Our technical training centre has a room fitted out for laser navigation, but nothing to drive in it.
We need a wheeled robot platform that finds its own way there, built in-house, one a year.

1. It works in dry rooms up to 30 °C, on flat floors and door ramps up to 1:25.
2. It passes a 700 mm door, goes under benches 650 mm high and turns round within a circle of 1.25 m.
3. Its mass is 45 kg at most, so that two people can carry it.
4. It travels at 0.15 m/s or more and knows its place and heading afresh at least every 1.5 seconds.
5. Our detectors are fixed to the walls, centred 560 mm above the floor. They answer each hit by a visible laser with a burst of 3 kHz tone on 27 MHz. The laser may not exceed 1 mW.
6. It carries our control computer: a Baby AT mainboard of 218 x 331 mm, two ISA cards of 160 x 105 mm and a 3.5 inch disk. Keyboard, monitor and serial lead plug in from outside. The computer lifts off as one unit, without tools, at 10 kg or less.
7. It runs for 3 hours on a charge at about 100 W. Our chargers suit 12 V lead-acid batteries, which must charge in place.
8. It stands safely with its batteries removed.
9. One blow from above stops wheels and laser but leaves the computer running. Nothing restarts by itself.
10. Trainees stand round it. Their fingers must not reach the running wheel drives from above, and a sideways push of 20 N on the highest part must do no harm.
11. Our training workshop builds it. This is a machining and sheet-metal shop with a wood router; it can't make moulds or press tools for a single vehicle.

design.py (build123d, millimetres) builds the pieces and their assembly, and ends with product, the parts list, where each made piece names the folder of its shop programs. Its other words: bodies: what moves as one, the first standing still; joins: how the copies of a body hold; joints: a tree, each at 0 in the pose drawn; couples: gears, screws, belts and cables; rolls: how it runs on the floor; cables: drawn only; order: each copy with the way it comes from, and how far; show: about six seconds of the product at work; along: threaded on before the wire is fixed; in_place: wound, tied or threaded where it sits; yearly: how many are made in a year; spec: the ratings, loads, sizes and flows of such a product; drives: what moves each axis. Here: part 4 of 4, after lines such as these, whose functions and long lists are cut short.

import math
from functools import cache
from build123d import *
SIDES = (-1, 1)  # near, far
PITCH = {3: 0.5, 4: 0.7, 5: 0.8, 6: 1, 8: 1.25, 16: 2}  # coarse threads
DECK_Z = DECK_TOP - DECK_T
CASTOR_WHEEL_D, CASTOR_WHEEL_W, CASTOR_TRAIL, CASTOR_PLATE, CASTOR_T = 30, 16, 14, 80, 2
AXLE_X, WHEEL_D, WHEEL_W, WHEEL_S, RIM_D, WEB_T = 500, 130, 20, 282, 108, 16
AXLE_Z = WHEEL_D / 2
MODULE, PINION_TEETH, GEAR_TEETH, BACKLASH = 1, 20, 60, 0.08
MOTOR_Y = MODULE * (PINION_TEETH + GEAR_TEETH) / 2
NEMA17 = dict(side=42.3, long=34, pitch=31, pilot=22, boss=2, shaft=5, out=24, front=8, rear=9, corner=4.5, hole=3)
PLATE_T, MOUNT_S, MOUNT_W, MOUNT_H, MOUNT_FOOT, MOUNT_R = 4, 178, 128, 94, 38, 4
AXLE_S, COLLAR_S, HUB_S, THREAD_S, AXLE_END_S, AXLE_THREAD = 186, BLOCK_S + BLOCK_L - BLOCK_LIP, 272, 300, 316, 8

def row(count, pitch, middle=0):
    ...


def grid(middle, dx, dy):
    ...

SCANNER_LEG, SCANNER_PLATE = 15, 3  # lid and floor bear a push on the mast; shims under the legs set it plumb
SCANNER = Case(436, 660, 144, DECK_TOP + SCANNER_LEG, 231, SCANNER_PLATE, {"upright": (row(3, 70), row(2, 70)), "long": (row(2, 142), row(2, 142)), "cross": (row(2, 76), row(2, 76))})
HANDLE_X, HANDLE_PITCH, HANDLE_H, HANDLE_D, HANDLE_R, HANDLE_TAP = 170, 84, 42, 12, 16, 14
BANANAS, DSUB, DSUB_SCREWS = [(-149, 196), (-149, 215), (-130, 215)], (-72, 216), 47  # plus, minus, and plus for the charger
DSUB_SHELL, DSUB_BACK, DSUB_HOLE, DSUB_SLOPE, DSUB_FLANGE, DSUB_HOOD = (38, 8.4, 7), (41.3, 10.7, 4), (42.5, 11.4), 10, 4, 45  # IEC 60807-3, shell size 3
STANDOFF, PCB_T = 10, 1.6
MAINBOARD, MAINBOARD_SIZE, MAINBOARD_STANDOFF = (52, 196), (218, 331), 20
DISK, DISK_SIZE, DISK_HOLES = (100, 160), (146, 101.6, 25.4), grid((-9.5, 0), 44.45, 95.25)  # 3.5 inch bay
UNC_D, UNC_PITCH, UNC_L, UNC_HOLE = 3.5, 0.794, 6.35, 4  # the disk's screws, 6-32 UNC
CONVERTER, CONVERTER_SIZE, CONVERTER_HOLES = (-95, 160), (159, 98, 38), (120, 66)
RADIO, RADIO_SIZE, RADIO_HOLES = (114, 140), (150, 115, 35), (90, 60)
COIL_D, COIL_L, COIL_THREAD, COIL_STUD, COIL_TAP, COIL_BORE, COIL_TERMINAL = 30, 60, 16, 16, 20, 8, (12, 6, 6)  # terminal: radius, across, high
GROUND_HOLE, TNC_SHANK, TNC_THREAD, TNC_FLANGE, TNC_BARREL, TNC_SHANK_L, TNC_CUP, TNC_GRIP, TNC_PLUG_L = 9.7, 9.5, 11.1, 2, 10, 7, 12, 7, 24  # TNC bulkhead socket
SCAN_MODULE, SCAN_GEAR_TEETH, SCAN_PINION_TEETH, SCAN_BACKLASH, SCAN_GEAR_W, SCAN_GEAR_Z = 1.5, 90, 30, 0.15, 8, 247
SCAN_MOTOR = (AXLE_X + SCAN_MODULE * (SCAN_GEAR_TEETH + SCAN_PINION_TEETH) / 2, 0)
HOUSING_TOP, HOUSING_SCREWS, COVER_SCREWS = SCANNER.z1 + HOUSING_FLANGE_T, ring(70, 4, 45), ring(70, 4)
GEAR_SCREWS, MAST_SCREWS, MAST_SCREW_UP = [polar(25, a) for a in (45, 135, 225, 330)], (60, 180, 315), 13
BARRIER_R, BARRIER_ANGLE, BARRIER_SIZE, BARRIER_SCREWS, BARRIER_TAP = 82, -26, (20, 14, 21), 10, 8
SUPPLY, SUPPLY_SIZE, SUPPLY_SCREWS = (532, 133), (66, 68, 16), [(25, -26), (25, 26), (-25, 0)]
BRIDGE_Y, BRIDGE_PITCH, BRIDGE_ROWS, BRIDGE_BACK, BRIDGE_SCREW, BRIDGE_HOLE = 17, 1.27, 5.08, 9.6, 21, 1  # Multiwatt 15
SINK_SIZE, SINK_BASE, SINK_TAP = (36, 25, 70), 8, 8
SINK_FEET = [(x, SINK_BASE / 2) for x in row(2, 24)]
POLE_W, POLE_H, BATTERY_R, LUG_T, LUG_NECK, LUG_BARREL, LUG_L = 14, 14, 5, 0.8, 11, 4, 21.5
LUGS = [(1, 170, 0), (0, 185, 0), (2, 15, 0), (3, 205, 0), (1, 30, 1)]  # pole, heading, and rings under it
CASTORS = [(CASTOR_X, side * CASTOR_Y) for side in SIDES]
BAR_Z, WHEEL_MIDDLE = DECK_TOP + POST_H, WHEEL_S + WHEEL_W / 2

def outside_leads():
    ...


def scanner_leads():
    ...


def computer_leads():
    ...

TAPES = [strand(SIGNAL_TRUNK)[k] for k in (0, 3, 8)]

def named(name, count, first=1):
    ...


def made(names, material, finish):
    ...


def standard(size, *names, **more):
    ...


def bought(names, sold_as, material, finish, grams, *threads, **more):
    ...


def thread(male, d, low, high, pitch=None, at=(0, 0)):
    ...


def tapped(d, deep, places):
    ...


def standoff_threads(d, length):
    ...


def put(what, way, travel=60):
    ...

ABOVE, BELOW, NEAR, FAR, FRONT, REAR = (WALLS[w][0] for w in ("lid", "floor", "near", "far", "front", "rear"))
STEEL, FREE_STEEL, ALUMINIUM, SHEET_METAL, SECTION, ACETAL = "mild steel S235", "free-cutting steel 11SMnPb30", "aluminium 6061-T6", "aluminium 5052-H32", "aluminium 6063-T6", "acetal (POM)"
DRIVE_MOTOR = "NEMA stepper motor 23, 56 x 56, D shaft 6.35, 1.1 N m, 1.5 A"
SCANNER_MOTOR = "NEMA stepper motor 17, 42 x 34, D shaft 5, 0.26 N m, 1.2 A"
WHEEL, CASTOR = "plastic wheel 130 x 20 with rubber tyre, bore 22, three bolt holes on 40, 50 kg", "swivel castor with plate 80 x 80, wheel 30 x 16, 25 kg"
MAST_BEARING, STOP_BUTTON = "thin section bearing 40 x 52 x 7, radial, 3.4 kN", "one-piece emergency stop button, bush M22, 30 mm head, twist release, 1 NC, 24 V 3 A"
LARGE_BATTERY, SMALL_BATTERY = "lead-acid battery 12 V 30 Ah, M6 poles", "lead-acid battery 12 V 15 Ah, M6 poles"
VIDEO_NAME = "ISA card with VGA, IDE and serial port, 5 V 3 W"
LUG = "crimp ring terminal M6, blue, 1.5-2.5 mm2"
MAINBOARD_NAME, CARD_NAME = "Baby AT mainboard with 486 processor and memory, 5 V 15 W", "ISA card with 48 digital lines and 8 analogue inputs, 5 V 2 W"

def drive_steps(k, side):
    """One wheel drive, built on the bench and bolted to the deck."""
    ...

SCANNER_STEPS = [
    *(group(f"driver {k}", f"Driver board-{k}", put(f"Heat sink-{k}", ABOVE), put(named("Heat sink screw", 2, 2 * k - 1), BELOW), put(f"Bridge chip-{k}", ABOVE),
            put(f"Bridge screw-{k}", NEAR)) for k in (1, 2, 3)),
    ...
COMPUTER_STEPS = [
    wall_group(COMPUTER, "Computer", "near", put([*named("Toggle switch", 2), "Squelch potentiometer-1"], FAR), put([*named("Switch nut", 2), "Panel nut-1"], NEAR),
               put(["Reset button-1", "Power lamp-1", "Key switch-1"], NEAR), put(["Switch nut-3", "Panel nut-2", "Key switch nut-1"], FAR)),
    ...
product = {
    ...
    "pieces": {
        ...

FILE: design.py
        **made("Card bracket, Wheel guard", SHEET_METAL, "aluminium"),
        **made("Wooden top", "plywood", "beech"), **made("Ground plate", "copper", "#4a2a20 paint"), **made("Antenna base", ACETAL, "#2a2420 plastic"),
        **made("Antenna tube", "stainless steel 304", "stainless steel"), **made("Antenna cap", "copper", "copper"),
        **made("Scanner housing", ALUMINIUM, "aluminium"), **made("Scanner sleeve", ALUMINIUM, "aluminium"), **made("Bearing cover", SHEET_METAL, "aluminium"),
        **made("Spindle", ALUMINIUM, "aluminium"), **made("Scanner gear, Gear hood", ACETAL, "black plastic"), **made("Scanner pinion", ACETAL, "#d8431f plastic"),
        **made("Index flag", SHEET_METAL, "aluminium"), **made("Mast", SECTION, "#4c4c48 paint"),
        **made("Driver board, Hit board", "FR4", "green plastic"), **made("Relay board", "FR4", "#c8862c plastic"), **made("Interface board", "FR4", "#c8862c plastic"),

        # Set screws, and the screws of the drives and the mast that go into metal, are fitted with thread-locking compound.
        **standard("ISO7045 M3x5", "D-sub screw"),
        **standard("ISO7045 M3x6", "Computer case screw", "Scanner case screw", "Driver screw", "Bridge screw", "Laser supply screw", "Interface screw",
                   "Cover screw", "Scanner motor screw", "Mainboard screw", "Converter screw", "Radio screw", "Hit board screw"),
        **standard("ISO7045 M3x8", "Mast screw", "Bracket screw", "Housing screw", "Standoff screw", "Heat sink screw"),
        **standard("ISO7045 M3x10", "Barrier screw", "Hood screw"), **standard("ISO7045 M3x12", "Gear screw", "Flag screw"), **standard("ISO7045 M3x20", "Disc screw"),
        **standard("ISO7045 M4x8", "Leg screw"), **standard("ISO7045 M4x12", "Tube screw"), **standard("ISO7045 M4x16", "Handle screw"),
        **standard("ISO7045 M4x25", "Leg bolt", "Fan screw"), **standard("ISO7045 M4x35", "Base screw"),
        **standard("ISO4762 M4x10", "Motor screw"), **standard("ISO4762 M4x12", "Gear housing screw", finish="blackened steel"), **standard("ISO7380 M4x12", "Block screw"),
        **standard("ISO4017 M6x80", "Bar bolt", finish="blackened steel"),
        **standard("ISO4017 M5x25", "Castor bolt", "Guard bolt"), **standard("ISO4017 M5x30", "Mount bolt"), **standard("ISO4017 M6x10", "Pole bolt"),
        **standard("ISO4026 M3x6", "Aiming screw"), **standard("ISO4026 M3x8", "Scanner set screw"), **standard("ISO4026 M4x5", "Pinion set screw"), **standard("ISO4026 M4x6", "Hub set screw"),
        **standard("WOOD 3x16", "Foot screw", "Skid screw"), **standard("TAPPING 2.9x32", "Relay screw"), **standard("TAPPING 4.2x22", "Top screw"),
        **standard("ISO10511 M3", "Bracket nut"), **standard("ISO10511 M4", "Fan nut"), **standard("ISO7040 M5", "Castor nut", "Mount nut", "Guard nut"),
        **standard("ISO7040 M6", "Bar nut", finish="blackened steel"), **standard("ISO7040 M8", "Wheel nut"), **standard("ISO7089 M5", "Castor washer"), **standard("ISO7089 M8", "Wheel washer"),
        **standard("BEARING 6000", "Axle bearing outer ring", "Axle bearing inner ring"), **standard("ISO2338 4x32", "Housing dowel"), **standard("ISO2338 4x12", "Block dowel"),
        **bought("Disc washer", "large washer ISO7093 M3, 9 x 0.8", "steel", "zinc steel", 0.35), **bought("Leg washer, Base washer", "large washer ISO7093 M4, 12 x 1", "steel", "zinc steel", 0.8),
        **bought("Mount washer, Guard washer", "large washer ISO7093 M5, 15 x 1", "steel", "zinc steel", 1.2), **bought("Bar washer", "large washer ISO7093 M6, 18 x 1.6", "steel", "zinc steel", 2.8),
        **bought("Disk screw", "pan head screw 6-32 UNC x 1/4", "steel", "zinc steel", 0.9, thread(True, UNC_D, 0, -UNC_L, UNC_PITCH)),
        **bought("Gear key", "parallel key DIN6885 A 3 x 3 x 16, steel C45", "steel", "steel", 1.1),
        **bought("Axle circlip", "shaft circlip DIN 471 10 x 1, groove 9.6 x 1.1", "spring steel", "blackened steel", 0.4, flexible=True),
        **bought("Spindle snap ring", "shaft snap ring SW 40 x 1.5, groove 38.5 x 1.6", "spring steel", "blackened steel", 3.3, flexible=True),
        **bought("Driver standoff, Interface standoff, Hit board standoff", "hexagon standoff M3 x 10, female-female, 5.5 across flats, brass", "brass", "brass", 1.76,
                 *standoff_threads(3, STANDOFF)),
        **bought("Mainboard standoff", "hexagon standoff M3 x 20, female-female, 5.5 across flats, brass", "brass", "brass", 3.5, *standoff_threads(3, MAINBOARD_STANDOFF)),
        **bought("Flag spacer", "round spacer M3 x 4, bore 3.2, outside 6, nylon", "PA6", "black plastic", 0.1),
        **bought("Scanner leg", "hexagon standoff M4 x 15, tapped through, 7 across flats, brass", "brass", "brass", 3.8, thread(False, 4, 0, SCANNER_LEG)),
        **bought("Relay spacer", "round spacer 3.2 x 7 x 20, nylon", "PA6", "black plastic", 0.7), **bought("Top spacer", "round spacer 4.3 x 10 x 8, nylon", "PA6", "black plastic", 0.6),
        **bought("Grommet", "rubber grommet for a 20 mm hole, 20 x 15, 1.5 mm panel", "rubber", "black rubber", 1.7, flexible=True),

        **bought("Drive motor caps", DRIVE_MOTOR, "aluminium", "black paint", 106), **bought("Drive motor stator", DRIVE_MOTOR, "steel", "black paint", 588),
        **bought("Drive motor shaft", DRIVE_MOTOR, "steel", "steel", 6),
        **bought("Scanner motor caps", SCANNER_MOTOR, "aluminium", "aluminium", 53, *tapped(3, -4.5, grid((0, 0), NEMA17["pitch"], NEMA17["pitch"]))),
        **bought("Scanner motor stator", SCANNER_MOTOR, "steel", "black paint", 163), **bought("Scanner motor shaft", SCANNER_MOTOR, "steel", "steel", 4),
        **bought("Wheel disc", WHEEL, "PP", "#e6c995 plastic", 130), **bought("Tyre", WHEEL, "rubber", "black rubber", 90),
        **bought("Castor plate", CASTOR, "steel", "zinc steel", 115), **bought("Castor fork", CASTOR, "steel", "zinc steel", 28), **bought("Castor wheel", CASTOR, "PA6", "black plastic", 12),
        **bought("Mast bearing outer ring", MAST_BEARING, "bearing steel", "ground steel", 15.1), **bought("Mast bearing inner ring", MAST_BEARING, "bearing steel", "ground steel", 13.3),
        **bought("Mast bearing balls", MAST_BEARING, "steel balls in a brass cage", "brass", 3.5),
        **bought("Mirror", "front surface mirror 85 x 40 x 3, edges ground", "glass", "#8fa58c plastic", 25),
        **bought("Laser", "laser module 12 x 35, 650 nm, 1 mW, 3 V", "brass", "brass", 18),
        **bought("Laser supply", "laser diode supply 12 V to 3 V, 0.1 A, cased", "aluminium", "aluminium", 80, *tapped(3, 6, SUPPLY_SCREWS)),
        **bought("Light barrier", "slotted optical switch, 5 mm slot, 5 V", "PC", "white plastic", 6, *tapped(3, BARRIER_TAP, [(x, 0) for x in row(2, BARRIER_SCREWS)])),
        **bought("Bridge chip", "L298N dual full bridge, Multiwatt 15, 46 V 2 A", "epoxy", "black plastic", 5),
        **bought("Heat sink", "extruded heat sink 36 x 25 x 70, 5 K/W in still air, 2 K/W at 2 m/s, tapped M3", "aluminium", "black anodised", 83, *tapped(3, SINK_TAP, SINK_FEET),
                 {"male": False, "d": 3, "pitch": PITCH[3], "from": [0, 0, BRIDGE_SCREW], "to": [0, SINK_TAP, BRIDGE_SCREW]}),
        **bought("Stop button body", STOP_BUTTON, "PA6", "black plastic", 26, thread(True, 22, 0, -13, 1.5)), **bought("Stop button head", STOP_BUTTON, "PA6", "red plastic", 20),
        **bought("Stop button nut", "ring nut M22 x 1.5", "PA6", "black plastic", 2, thread(False, 22, 0, 6, 1.5)),

        **bought("Handle", "bow handle, 84 centres, 12 round, tapped M4", "PA6", "white plastic", 18, *tapped(4, HANDLE_TAP, [(x, 0) for x in row(2, HANDLE_PITCH)])),
        **bought("Mainboard", MAINBOARD_NAME, "FR4", "green plastic", 260), **bought("Mainboard parts", MAINBOARD_NAME, "PBT-GF30", "black plastic", 340),
        **bought("Port card", CARD_NAME, "FR4", "green plastic", 55), **bought("Port card parts", CARD_NAME, "PBT-GF30", "black plastic", 35),
        **bought("Video card", VIDEO_NAME, "FR4", "green plastic", 55), **bought("Video card parts", VIDEO_NAME, "PBT-GF30", "black plastic", 40),
        **bought("Hard disk", "hard disk 3.5 inch, IDE, 5 V and 12 V, 6 W", "aluminium", "aluminium", 520, *(thread(False, UNC_D, 0, 6, UNC_PITCH, at) for at in DISK_HOLES)),
        **bought("Converter", "DC converter for AT computers, 12 V to +5, +12, -5 and -12 V with power good, plugs P8 and P9, 60 W, cased", "aluminium", "zinc steel", 480, *tapped(3, 6, grid((0, 0), *CONVERTER_HOLES))),
        **bought("Radio", "citizens' band radio receiver 27 MHz AM, audio output, 12 V 0.5 A", "steel", "black paint", 650, *tapped(3, 6, grid((0, 0), *RADIO_HOLES))),
        **bought("Fan", "axial fan 60 x 60 x 15, 12 V 1 W, 28 m3/h", "PBT-GF30", "black plastic", 35),
        **bought("Toggle switch", "panel toggle switch, bush M12, 1 pole on-off, 12 V 15 A", "brass", "chrome", 22, thread(True, 12, 0, 12, 1)),
        **bought("Reset button", "push button M12, 1 NO, 24 V 1 A", "PA6", "black plastic", 5, thread(True, 12, 0, -10, 1)),
        **bought("Squelch potentiometer", "rotary potentiometer 24 mm, 10k linear, bush M8, shaft 6", "brass", "nickel", 18, thread(True, 8, 0, 8, 0.75)),
        **bought("Power lamp", "panel LED M8, 5 V 10 mA", "PA6", "black plastic", 2, thread(True, 8, 0, -10, 0.75)),
        **bought("Key switch", "key switch M19, on-off, 24 V 1 A", "brass", "brass", 40, thread(True, 19, 0, -15, 1)),
        **bought("Switch nut, Socket nut", "panel nut M12 x 1, 14 across flats", "brass", "nickel", 1.2, thread(False, 12, 0, 2.5, 1)),
        **bought("Panel nut", "panel nut M8 x 0.75, 11 across flats", "brass", "nickel", 0.9, thread(False, 8, 0, 2, 0.75)),
        **bought("Key switch nut", "panel nut M19 x 1, 22 across flats", "brass", "brass", 3.4, thread(False, 19, 0, 3, 1)),
        **bought("Red socket", "4 mm socket, red, hole 8.2 mm, 24 A, 60 V", "PA6", "red plastic", 4, thread(True, 8, 0, -14, 0.75)),
        **bought("Black socket", "4 mm socket, black, hole 8.2 mm, 24 A, 60 V", "PA6", "black plastic", 4, thread(True, 8, 0, -14, 0.75)),

        **bought("Red plug", "4 mm banana plug, red, 24 A, 60 V", "PA6", "red plastic", 5), **bought("Black plug", "4 mm banana plug, black, stackable, 24 A, 60 V", "PA6", "black plastic", 5),
        **bought("Round socket", "GX aviation connector, 12 mm panel socket, 4 pins, 125 V, 5 A", "zinc", "nickel", 6, thread(True, 12, 0, 9.5, 1)),
        **bought("Round plug", "GX aviation plug GX12-4, 125 V, 5 A", "zinc", "nickel", 11, thread(False, 12, 4.5, 9.5, 1)),
        **bought("Loop socket", "GX aviation connector, 12 mm panel socket, 5 pins, 125 V, 3 A", "zinc", "nickel", 6, thread(True, 12, 0, 9.5, 1)),
        **bought("Loop plug", "GX aviation plug GX12-5, 125 V, 3 A", "zinc", "nickel", 11, thread(False, 12, 4.5, 9.5, 1)),
        **bought("D-sub socket", "D-sub socket, 25 pins, panel mount, tapped M3", "steel", "nickel", 9, *tapped(3, -DSUB_FLANGE, [(x, 0) for x in row(2, DSUB_SCREWS)])),
        **bought("D-sub plug", "D-sub plug, 25 pins, with hood", "ABS", "grey plastic", 22),
        **bought("Loading coil", "antenna loading coil 27 MHz, 30 x 60, hollow plastic former with stud M16, two screw terminals", "copper", "copper", 60, thread(True, COIL_THREAD, 0, -COIL_STUD)),
        **bought("Antenna socket", "TNC bulkhead socket, 50 ohm, solder cup, hole 9.7", "brass", "nickel", 9,
                 thread(True, TNC_SHANK, 0, TNC_SHANK_L, 0.794), thread(True, TNC_THREAD, -TNC_FLANGE, -TNC_FLANGE - TNC_BARREL, 0.907)),
        **bought("Antenna socket nut", "panel nut 3/8-32 UNEF, 12.7 across flats", "brass", "nickel", 1.4, thread(False, TNC_SHANK, 0, 2.5, 0.794)),
        **bought("Antenna plug", "TNC crimp plug, 50 ohm, for RG58", "brass", "nickel", 12, thread(False, TNC_THREAD, 0, -TNC_GRIP, 0.907)),
        **bought("Solder tag", "solder tag M4, straight", "brass, tinned", "tinned", 0.15),
        **bought("Antenna band", "cable tie 3.6 x 300, nylon, 180 N", "PA6", "white plastic", 1.3, flexible=True),
        **bought("Control lead tie, Motor lead tie, Supply lead tie", "cable tie 3.6 x 140, nylon, 180 N", "PA6", "black plastic", 0.4, flexible=True),

        **bought("Large battery case", LARGE_BATTERY, "PP", "#b4acab plastic", 8660), **bought("Large battery lid", LARGE_BATTERY, "PP", "black plastic", 270),
        **bought("Large battery cap", LARGE_BATTERY, "PP", "yellow plastic", 2), **bought("Large battery pole", LARGE_BATTERY, "brass", "tin", 19, thread(False, 6, POLE_H, 2)),
        **bought("Vent hose", "vent hose 5 x 7", "rubber", "black rubber", 3.5),
        **bought("Small battery case", SMALL_BATTERY, "PP", "#b4acab plastic", 4380), **bought("Small battery lid", SMALL_BATTERY, "PP", "black plastic", 150),
        **bought("Small battery cap", SMALL_BATTERY, "PP", "yellow plastic", 2), **bought("Small battery pole", SMALL_BATTERY, "brass", "tin", 19, thread(False, 6, POLE_H, 2)),
        **bought("Ring terminal", LUG, "copper, tinned", "tin", 1.06), **bought("Terminal sleeve", LUG, "pvc", "blue plastic", 0.09),
        **bought("Pole boot", "insulating boot for a battery pole, push-on", "rubber", "red plastic", 2.5),
        **bought("Large strap, Small strap", "polypropylene strap 15 x 1.5 x 1000 with cam buckle", "PP", "black plastic", 30, flexible=True),
        **bought("Motor fuse", "in-line fuse holder with fuse 10 A slow, 32 V", "PA6", "#b8651e plastic", 10),
        **bought("Computer fuse", "in-line fuse holder with fuse 5 A slow, 32 V", "PA6", "#e8e0c4 plastic", 10),
        **bought("Charging plug", "shrouded charging plug, 2 poles, 12 V 10 A", "PA6", "white plastic", 8),
        **bought("Tape wrap", "PVC insulating tape 19 wide, wound", "PVC", "#3f74c8 plastic", 1, flexible=True),
        **bought("Wide tape wrap", "PVC insulating tape 38 wide, wound", "PVC", "#3f74c8 plastic", 6),
    },
    "bodies": {
        "frame": ["Deck-1"],
        **{f"{which} wheel": [*(f"{name}-{k}" for name in ("Axle", "Gear spacer", "Gear key", "Drive gear", "Axle circlip", "Wheel hub", "Hub set screw", "Wheel disc", "Tyre",
                                                          "Wheel washer", "Wheel nut")), *named("Axle bearing inner ring", 2, 2 * k - 1),
                              *named("Disc washer", 3, 3 * k - 2), *named("Disc screw", 3, 3 * k - 2)] for k, which in enumerate(("near", "far"), 1)},
        **{f"{which} rotor": [f"{name}-{k}" for name in ("Drive motor shaft", "Drive pinion", "Pinion set screw")] for k, which in enumerate(("near", "far"), 1)},
        **{f"{which} castor": [f"Castor fork-{k}"] for k, which in enumerate(("near", "far"), 1)},
        **{f"{which} castor wheel": [f"Castor wheel-{k}"] for k, which in enumerate(("near", "far"), 1)},
        "mast": ["Spindle-1", "Spindle snap ring-1", *named("Mast bearing inner ring", 2), "Scanner gear-1", *named("Gear screw", 4), "Index flag-1", *named("Flag screw", 2),
                 *named("Flag spacer", 2), "Mast-1", *named("Mast screw", len(MAST_SCREWS)), "Mirror-1"],
        "scanner rotor": ["Scanner motor shaft-1", "Scanner pinion-1", "Scanner set screw-1"],
    },
    "joins": [
        *([f"Bridge chip-{k}", f"Driver board-{k}", "solder"] for k in (1, 2, 3)),
        *([f"{name} parts-1", f"{name}-1", "solder"] for name in ("Port card", "Video card", "Mainboard")),
        *([f"{name} dowel-{k}", f"{seat}-{(k + 1) // 2}", "press"] for name, seat in (("Housing", "Gear housing"), ("Block", "Bearing block")) for k in range(1, 5)),
        ["Pole boot-1", "Large battery pole-1", "press"], ["Pole boot-2", "Small battery pole-2", "press"],
        *(["Computer floor-1", foot, "rests"] for foot in named("Case foot", 4)),
        ["Large battery case-1", "Deck-1", "rests"], ["Small battery case-1", "Deck-1", "rests"], ["Vent hose-1", "Large battery lid-1", "press"],
        *([f"{size} strap-1", f"{size} battery lid-1", "tie"] for size in ("Large", "Small")),
        ["Mirror-1", "Mast-1", "glue"], ["Antenna cap-1", "Antenna tube-1", "glue"],
        *([band, "Antenna tube-1", "tie"] for band in named("Antenna band", 2)),
        ["Red plug-1", "Red socket-1", "press"], ["Black plug-1", "Black socket-1", "press"], ["D-sub plug-1", "D-sub socket-1", "press"],
    ],
    "joints": [
        *({"name": f"{which} wheel", "type": "hinge", "on": "frame", "moves": f"{which} wheel", "at": [AXLE_X, side * WHEEL_MIDDLE, AXLE_Z], "axis": [0, 1, 0]} for which, side in zip(("near", "far"), SIDES)),
        *({"name": f"{which} rotor", "type": "hinge", "on": "frame", "moves": f"{which} rotor", "at": [AXLE_X, side * MOUNT_S, AXLE_Z + MOTOR_Y], "axis": [0, 1, 0]} for which, side in zip(("near", "far"), SIDES)),
        *({"name": f"{which} swivel", "type": "hinge", "on": "frame", "moves": f"{which} castor", "at": [*at, DECK_Z], "axis": [0, 0, 1]} for which, at in zip(("near", "far"), CASTORS)),
        *({"name": f"{which} castor wheel", "type": "hinge", "on": f"{which} castor", "moves": f"{which} castor wheel", "at": [x - CASTOR_TRAIL, y, CASTOR_WHEEL_D / 2], "axis": [0, 1, 0]}
          for which, (x, y) in zip(("near", "far"), CASTORS)),
        {"name": "scan", "type": "hinge", "on": "frame", "moves": "mast", "at": [AXLE_X, 0, HOUSING_TOP], "axis": [0, 0, 1]},
        {"name": "scanner rotor", "type": "hinge", "on": "frame", "moves": "scanner rotor", "at": [*SCAN_MOTOR, SCANNER.z1], "axis": [0, 0, 1]},
    ],
    "couples": [
        *({"follows": f"{which} rotor", "drive": f"{which} wheel", "ratio": -GEAR_TEETH / PINION_TEETH, "between": [f"Drive pinion-{k}", f"Drive gear-{k}"]} for k, which in enumerate(("near", "far"), 1)),
        {"follows": "scanner rotor", "drive": "scan", "ratio": -SCAN_GEAR_TEETH / SCAN_PINION_TEETH, "between": ["Scanner pinion-1", "Scanner gear-1"]},
    ],
    # On 12 V a wheel's motor holds 1.1 N m and gives 0.55 at 90 rpm, the scanner's 0.26 and 0.13 at 180 rpm; each works through 3:1. None has a brake.
    # The computer ramps the steps at 0.2 m/s2, which asks 0.55 N m of a wheel, and each laser fix corrects the count.
    "drives": [
        *({"joint": f"{which} wheel", "by": [f"Drive motor stator-{k}", f"Drive motor shaft-{k}"], "rated": 1.5, "peak": 3, "speed": 180} for k, which in enumerate(("near", "far"), 1)),
        {"joint": "scan", "by": ["Scanner motor stator-1", "Scanner motor shaft-1"], "rated": 0.35, "peak": 0.7, "speed": 360},
    ],
    "rolls": {"along": [1, 0, 0], "wheels": [["near wheel", "Tyre-1"], ["far wheel", "Tyre-2"], ["near castor wheel", "Castor wheel-1"], ["far castor wheel", "Castor wheel-2"]]},
    # Computer rail: small battery, 12 V, 5 A fuse -> red and black plugs -> main switch -> converter (+5 V 6 A, +12 V 2 A, -5 V, -12 V, power good) -> mainboard, cards,
    #   disk, fan; second switch -> radio; 3.4 A. Keyboard, monitor and a serial lead for loading programs plug in through the far wall.
    # Motor rail: large battery, 12 V, 5.2 A under way and 7 A while all coils hold, 10 A fuse -> relay board (10 A contact, and behind it two parallel
    #   transistors that ramp up at 2 A) -> blue lead, 2 x 1.5 mm2 -> interface board.
    #   There a resettable fuse of 4 A feeds each driver, and one of 0.7 A the laser supply (3 V 0.1 A), the two fans and the logic (5 V). The yellow bond ties the minus poles.
    # Stop loop, 55 mA behind a resettable fuse of 0.5 A: relay board -> loop plug -> key switch -> stop button -> reset button, bridged by the relay's other contact -> coil.
    #   Key or stop button open both contact and transistors, which cuts motors and laser; the rail then draws nothing, and comes back only when reset is pressed.
    # Charging: the large battery by the white plug, through the motor fuse; the small one by the second red socket and the stackable black plug, through the computer fuse.
    # Near, far and scanner motor: drivers 1, 2 and 3, trimmed to 1.5, 1.5 and 1.2 A a phase with the lid off; white leads. Step and direction come from the port card by the grey leads.
    # Light barrier: pale lead to the interface board; index, laser gate, and battery voltage with rail-alive reach the port card by the three round plugs.
    # Hits: antenna tube -> solder tag -> loading coil -> TNC socket, whose shell is on the ground plate -> coaxial lead -> radio -> audio lead -> hit board, with the squelch
    #   potentiometer as its threshold -> port card, which also gives it 5 V. The radio only listens, so the short antenna needs no matching.
    # The leads to both lids have loops that let them rise 200 and be tipped aside, for plugging, trimming and aiming. A lead between sockets of several poles has a core for each.
    "cables": [*outside_leads(), *scanner_leads(), *computer_leads()],
    "order": [
        {"put": ["Deck-1"]}, put("Skid-1", BELOW), put(named("Skid screw", 2), BELOW),
        *(put([f"Castor {part}-{k}" for part in ("plate", "fork", "wheel")], BELOW) for k in (1, 2)),
        put(named("Castor washer", 8), ABOVE), put(named("Castor bolt", 8), ABOVE), put(named("Castor nut", 8), BELOW),
        put(named("Case foot", 4), ABOVE), put(named("Foot screw", 8), ABOVE),
        *drive_steps(1, -1), *drive_steps(2, 1), *SCANNER_STEPS, *COMPUTER_STEPS,
        *(put([f"{size} battery case-1", f"{size} battery lid-1", *named(f"{size} battery cap", 6), *named(f"{size} battery pole", 2)], ABOVE, 220) for size in ("Large", "Small")),
        {"put": ["Large strap-1", "Small strap-1"], "in_place": "tied"}, put("Vent hose-1", FAR),
        *(put([f"Ring terminal-{k}", f"Terminal sleeve-{k}"], ABOVE) for k in range(1, len(LUGS) + 1)), put(named("Pole bolt", 4), ABOVE), put(named("Pole boot", 2), ABOVE),
        put(["Motor fuse-1", "Computer fuse-1", "Charging plug-1"], ABOVE, 30), {"put": [*named("Tape wrap", len(TAPES)), "Wide tape wrap-1"], "in_place": "wound"},
    ],
    "show": [
        {"move": {"scan": 360}, "seconds": 1.2, "steady": True},
        {"move": {"roll": 400, "scan": 1080}, "seconds": 2.2, "steady": True},
        {"move": {"near swivel": 180, "far swivel": -180, "scan": 1260}, "seconds": 0.6, "steady": True},
        {"move": {"roll": 0, "scan": 1980}, "seconds": 2.2, "steady": True},
    ],
    "spec": {"grams": 38000, "size": [None, 2 * AXLE_END_S, 584], "volts": 12, "watts": 100, "run_hours": 3,
             "mates": [["Motor mount-1", "NEMA 23"], ["Scanner lid-1", "NEMA 17"]],
             "loads": [{"joint": "near wheel", "newton_metres": 3}, {"joint": "scan", "newton_metres": 0.7}]},
}
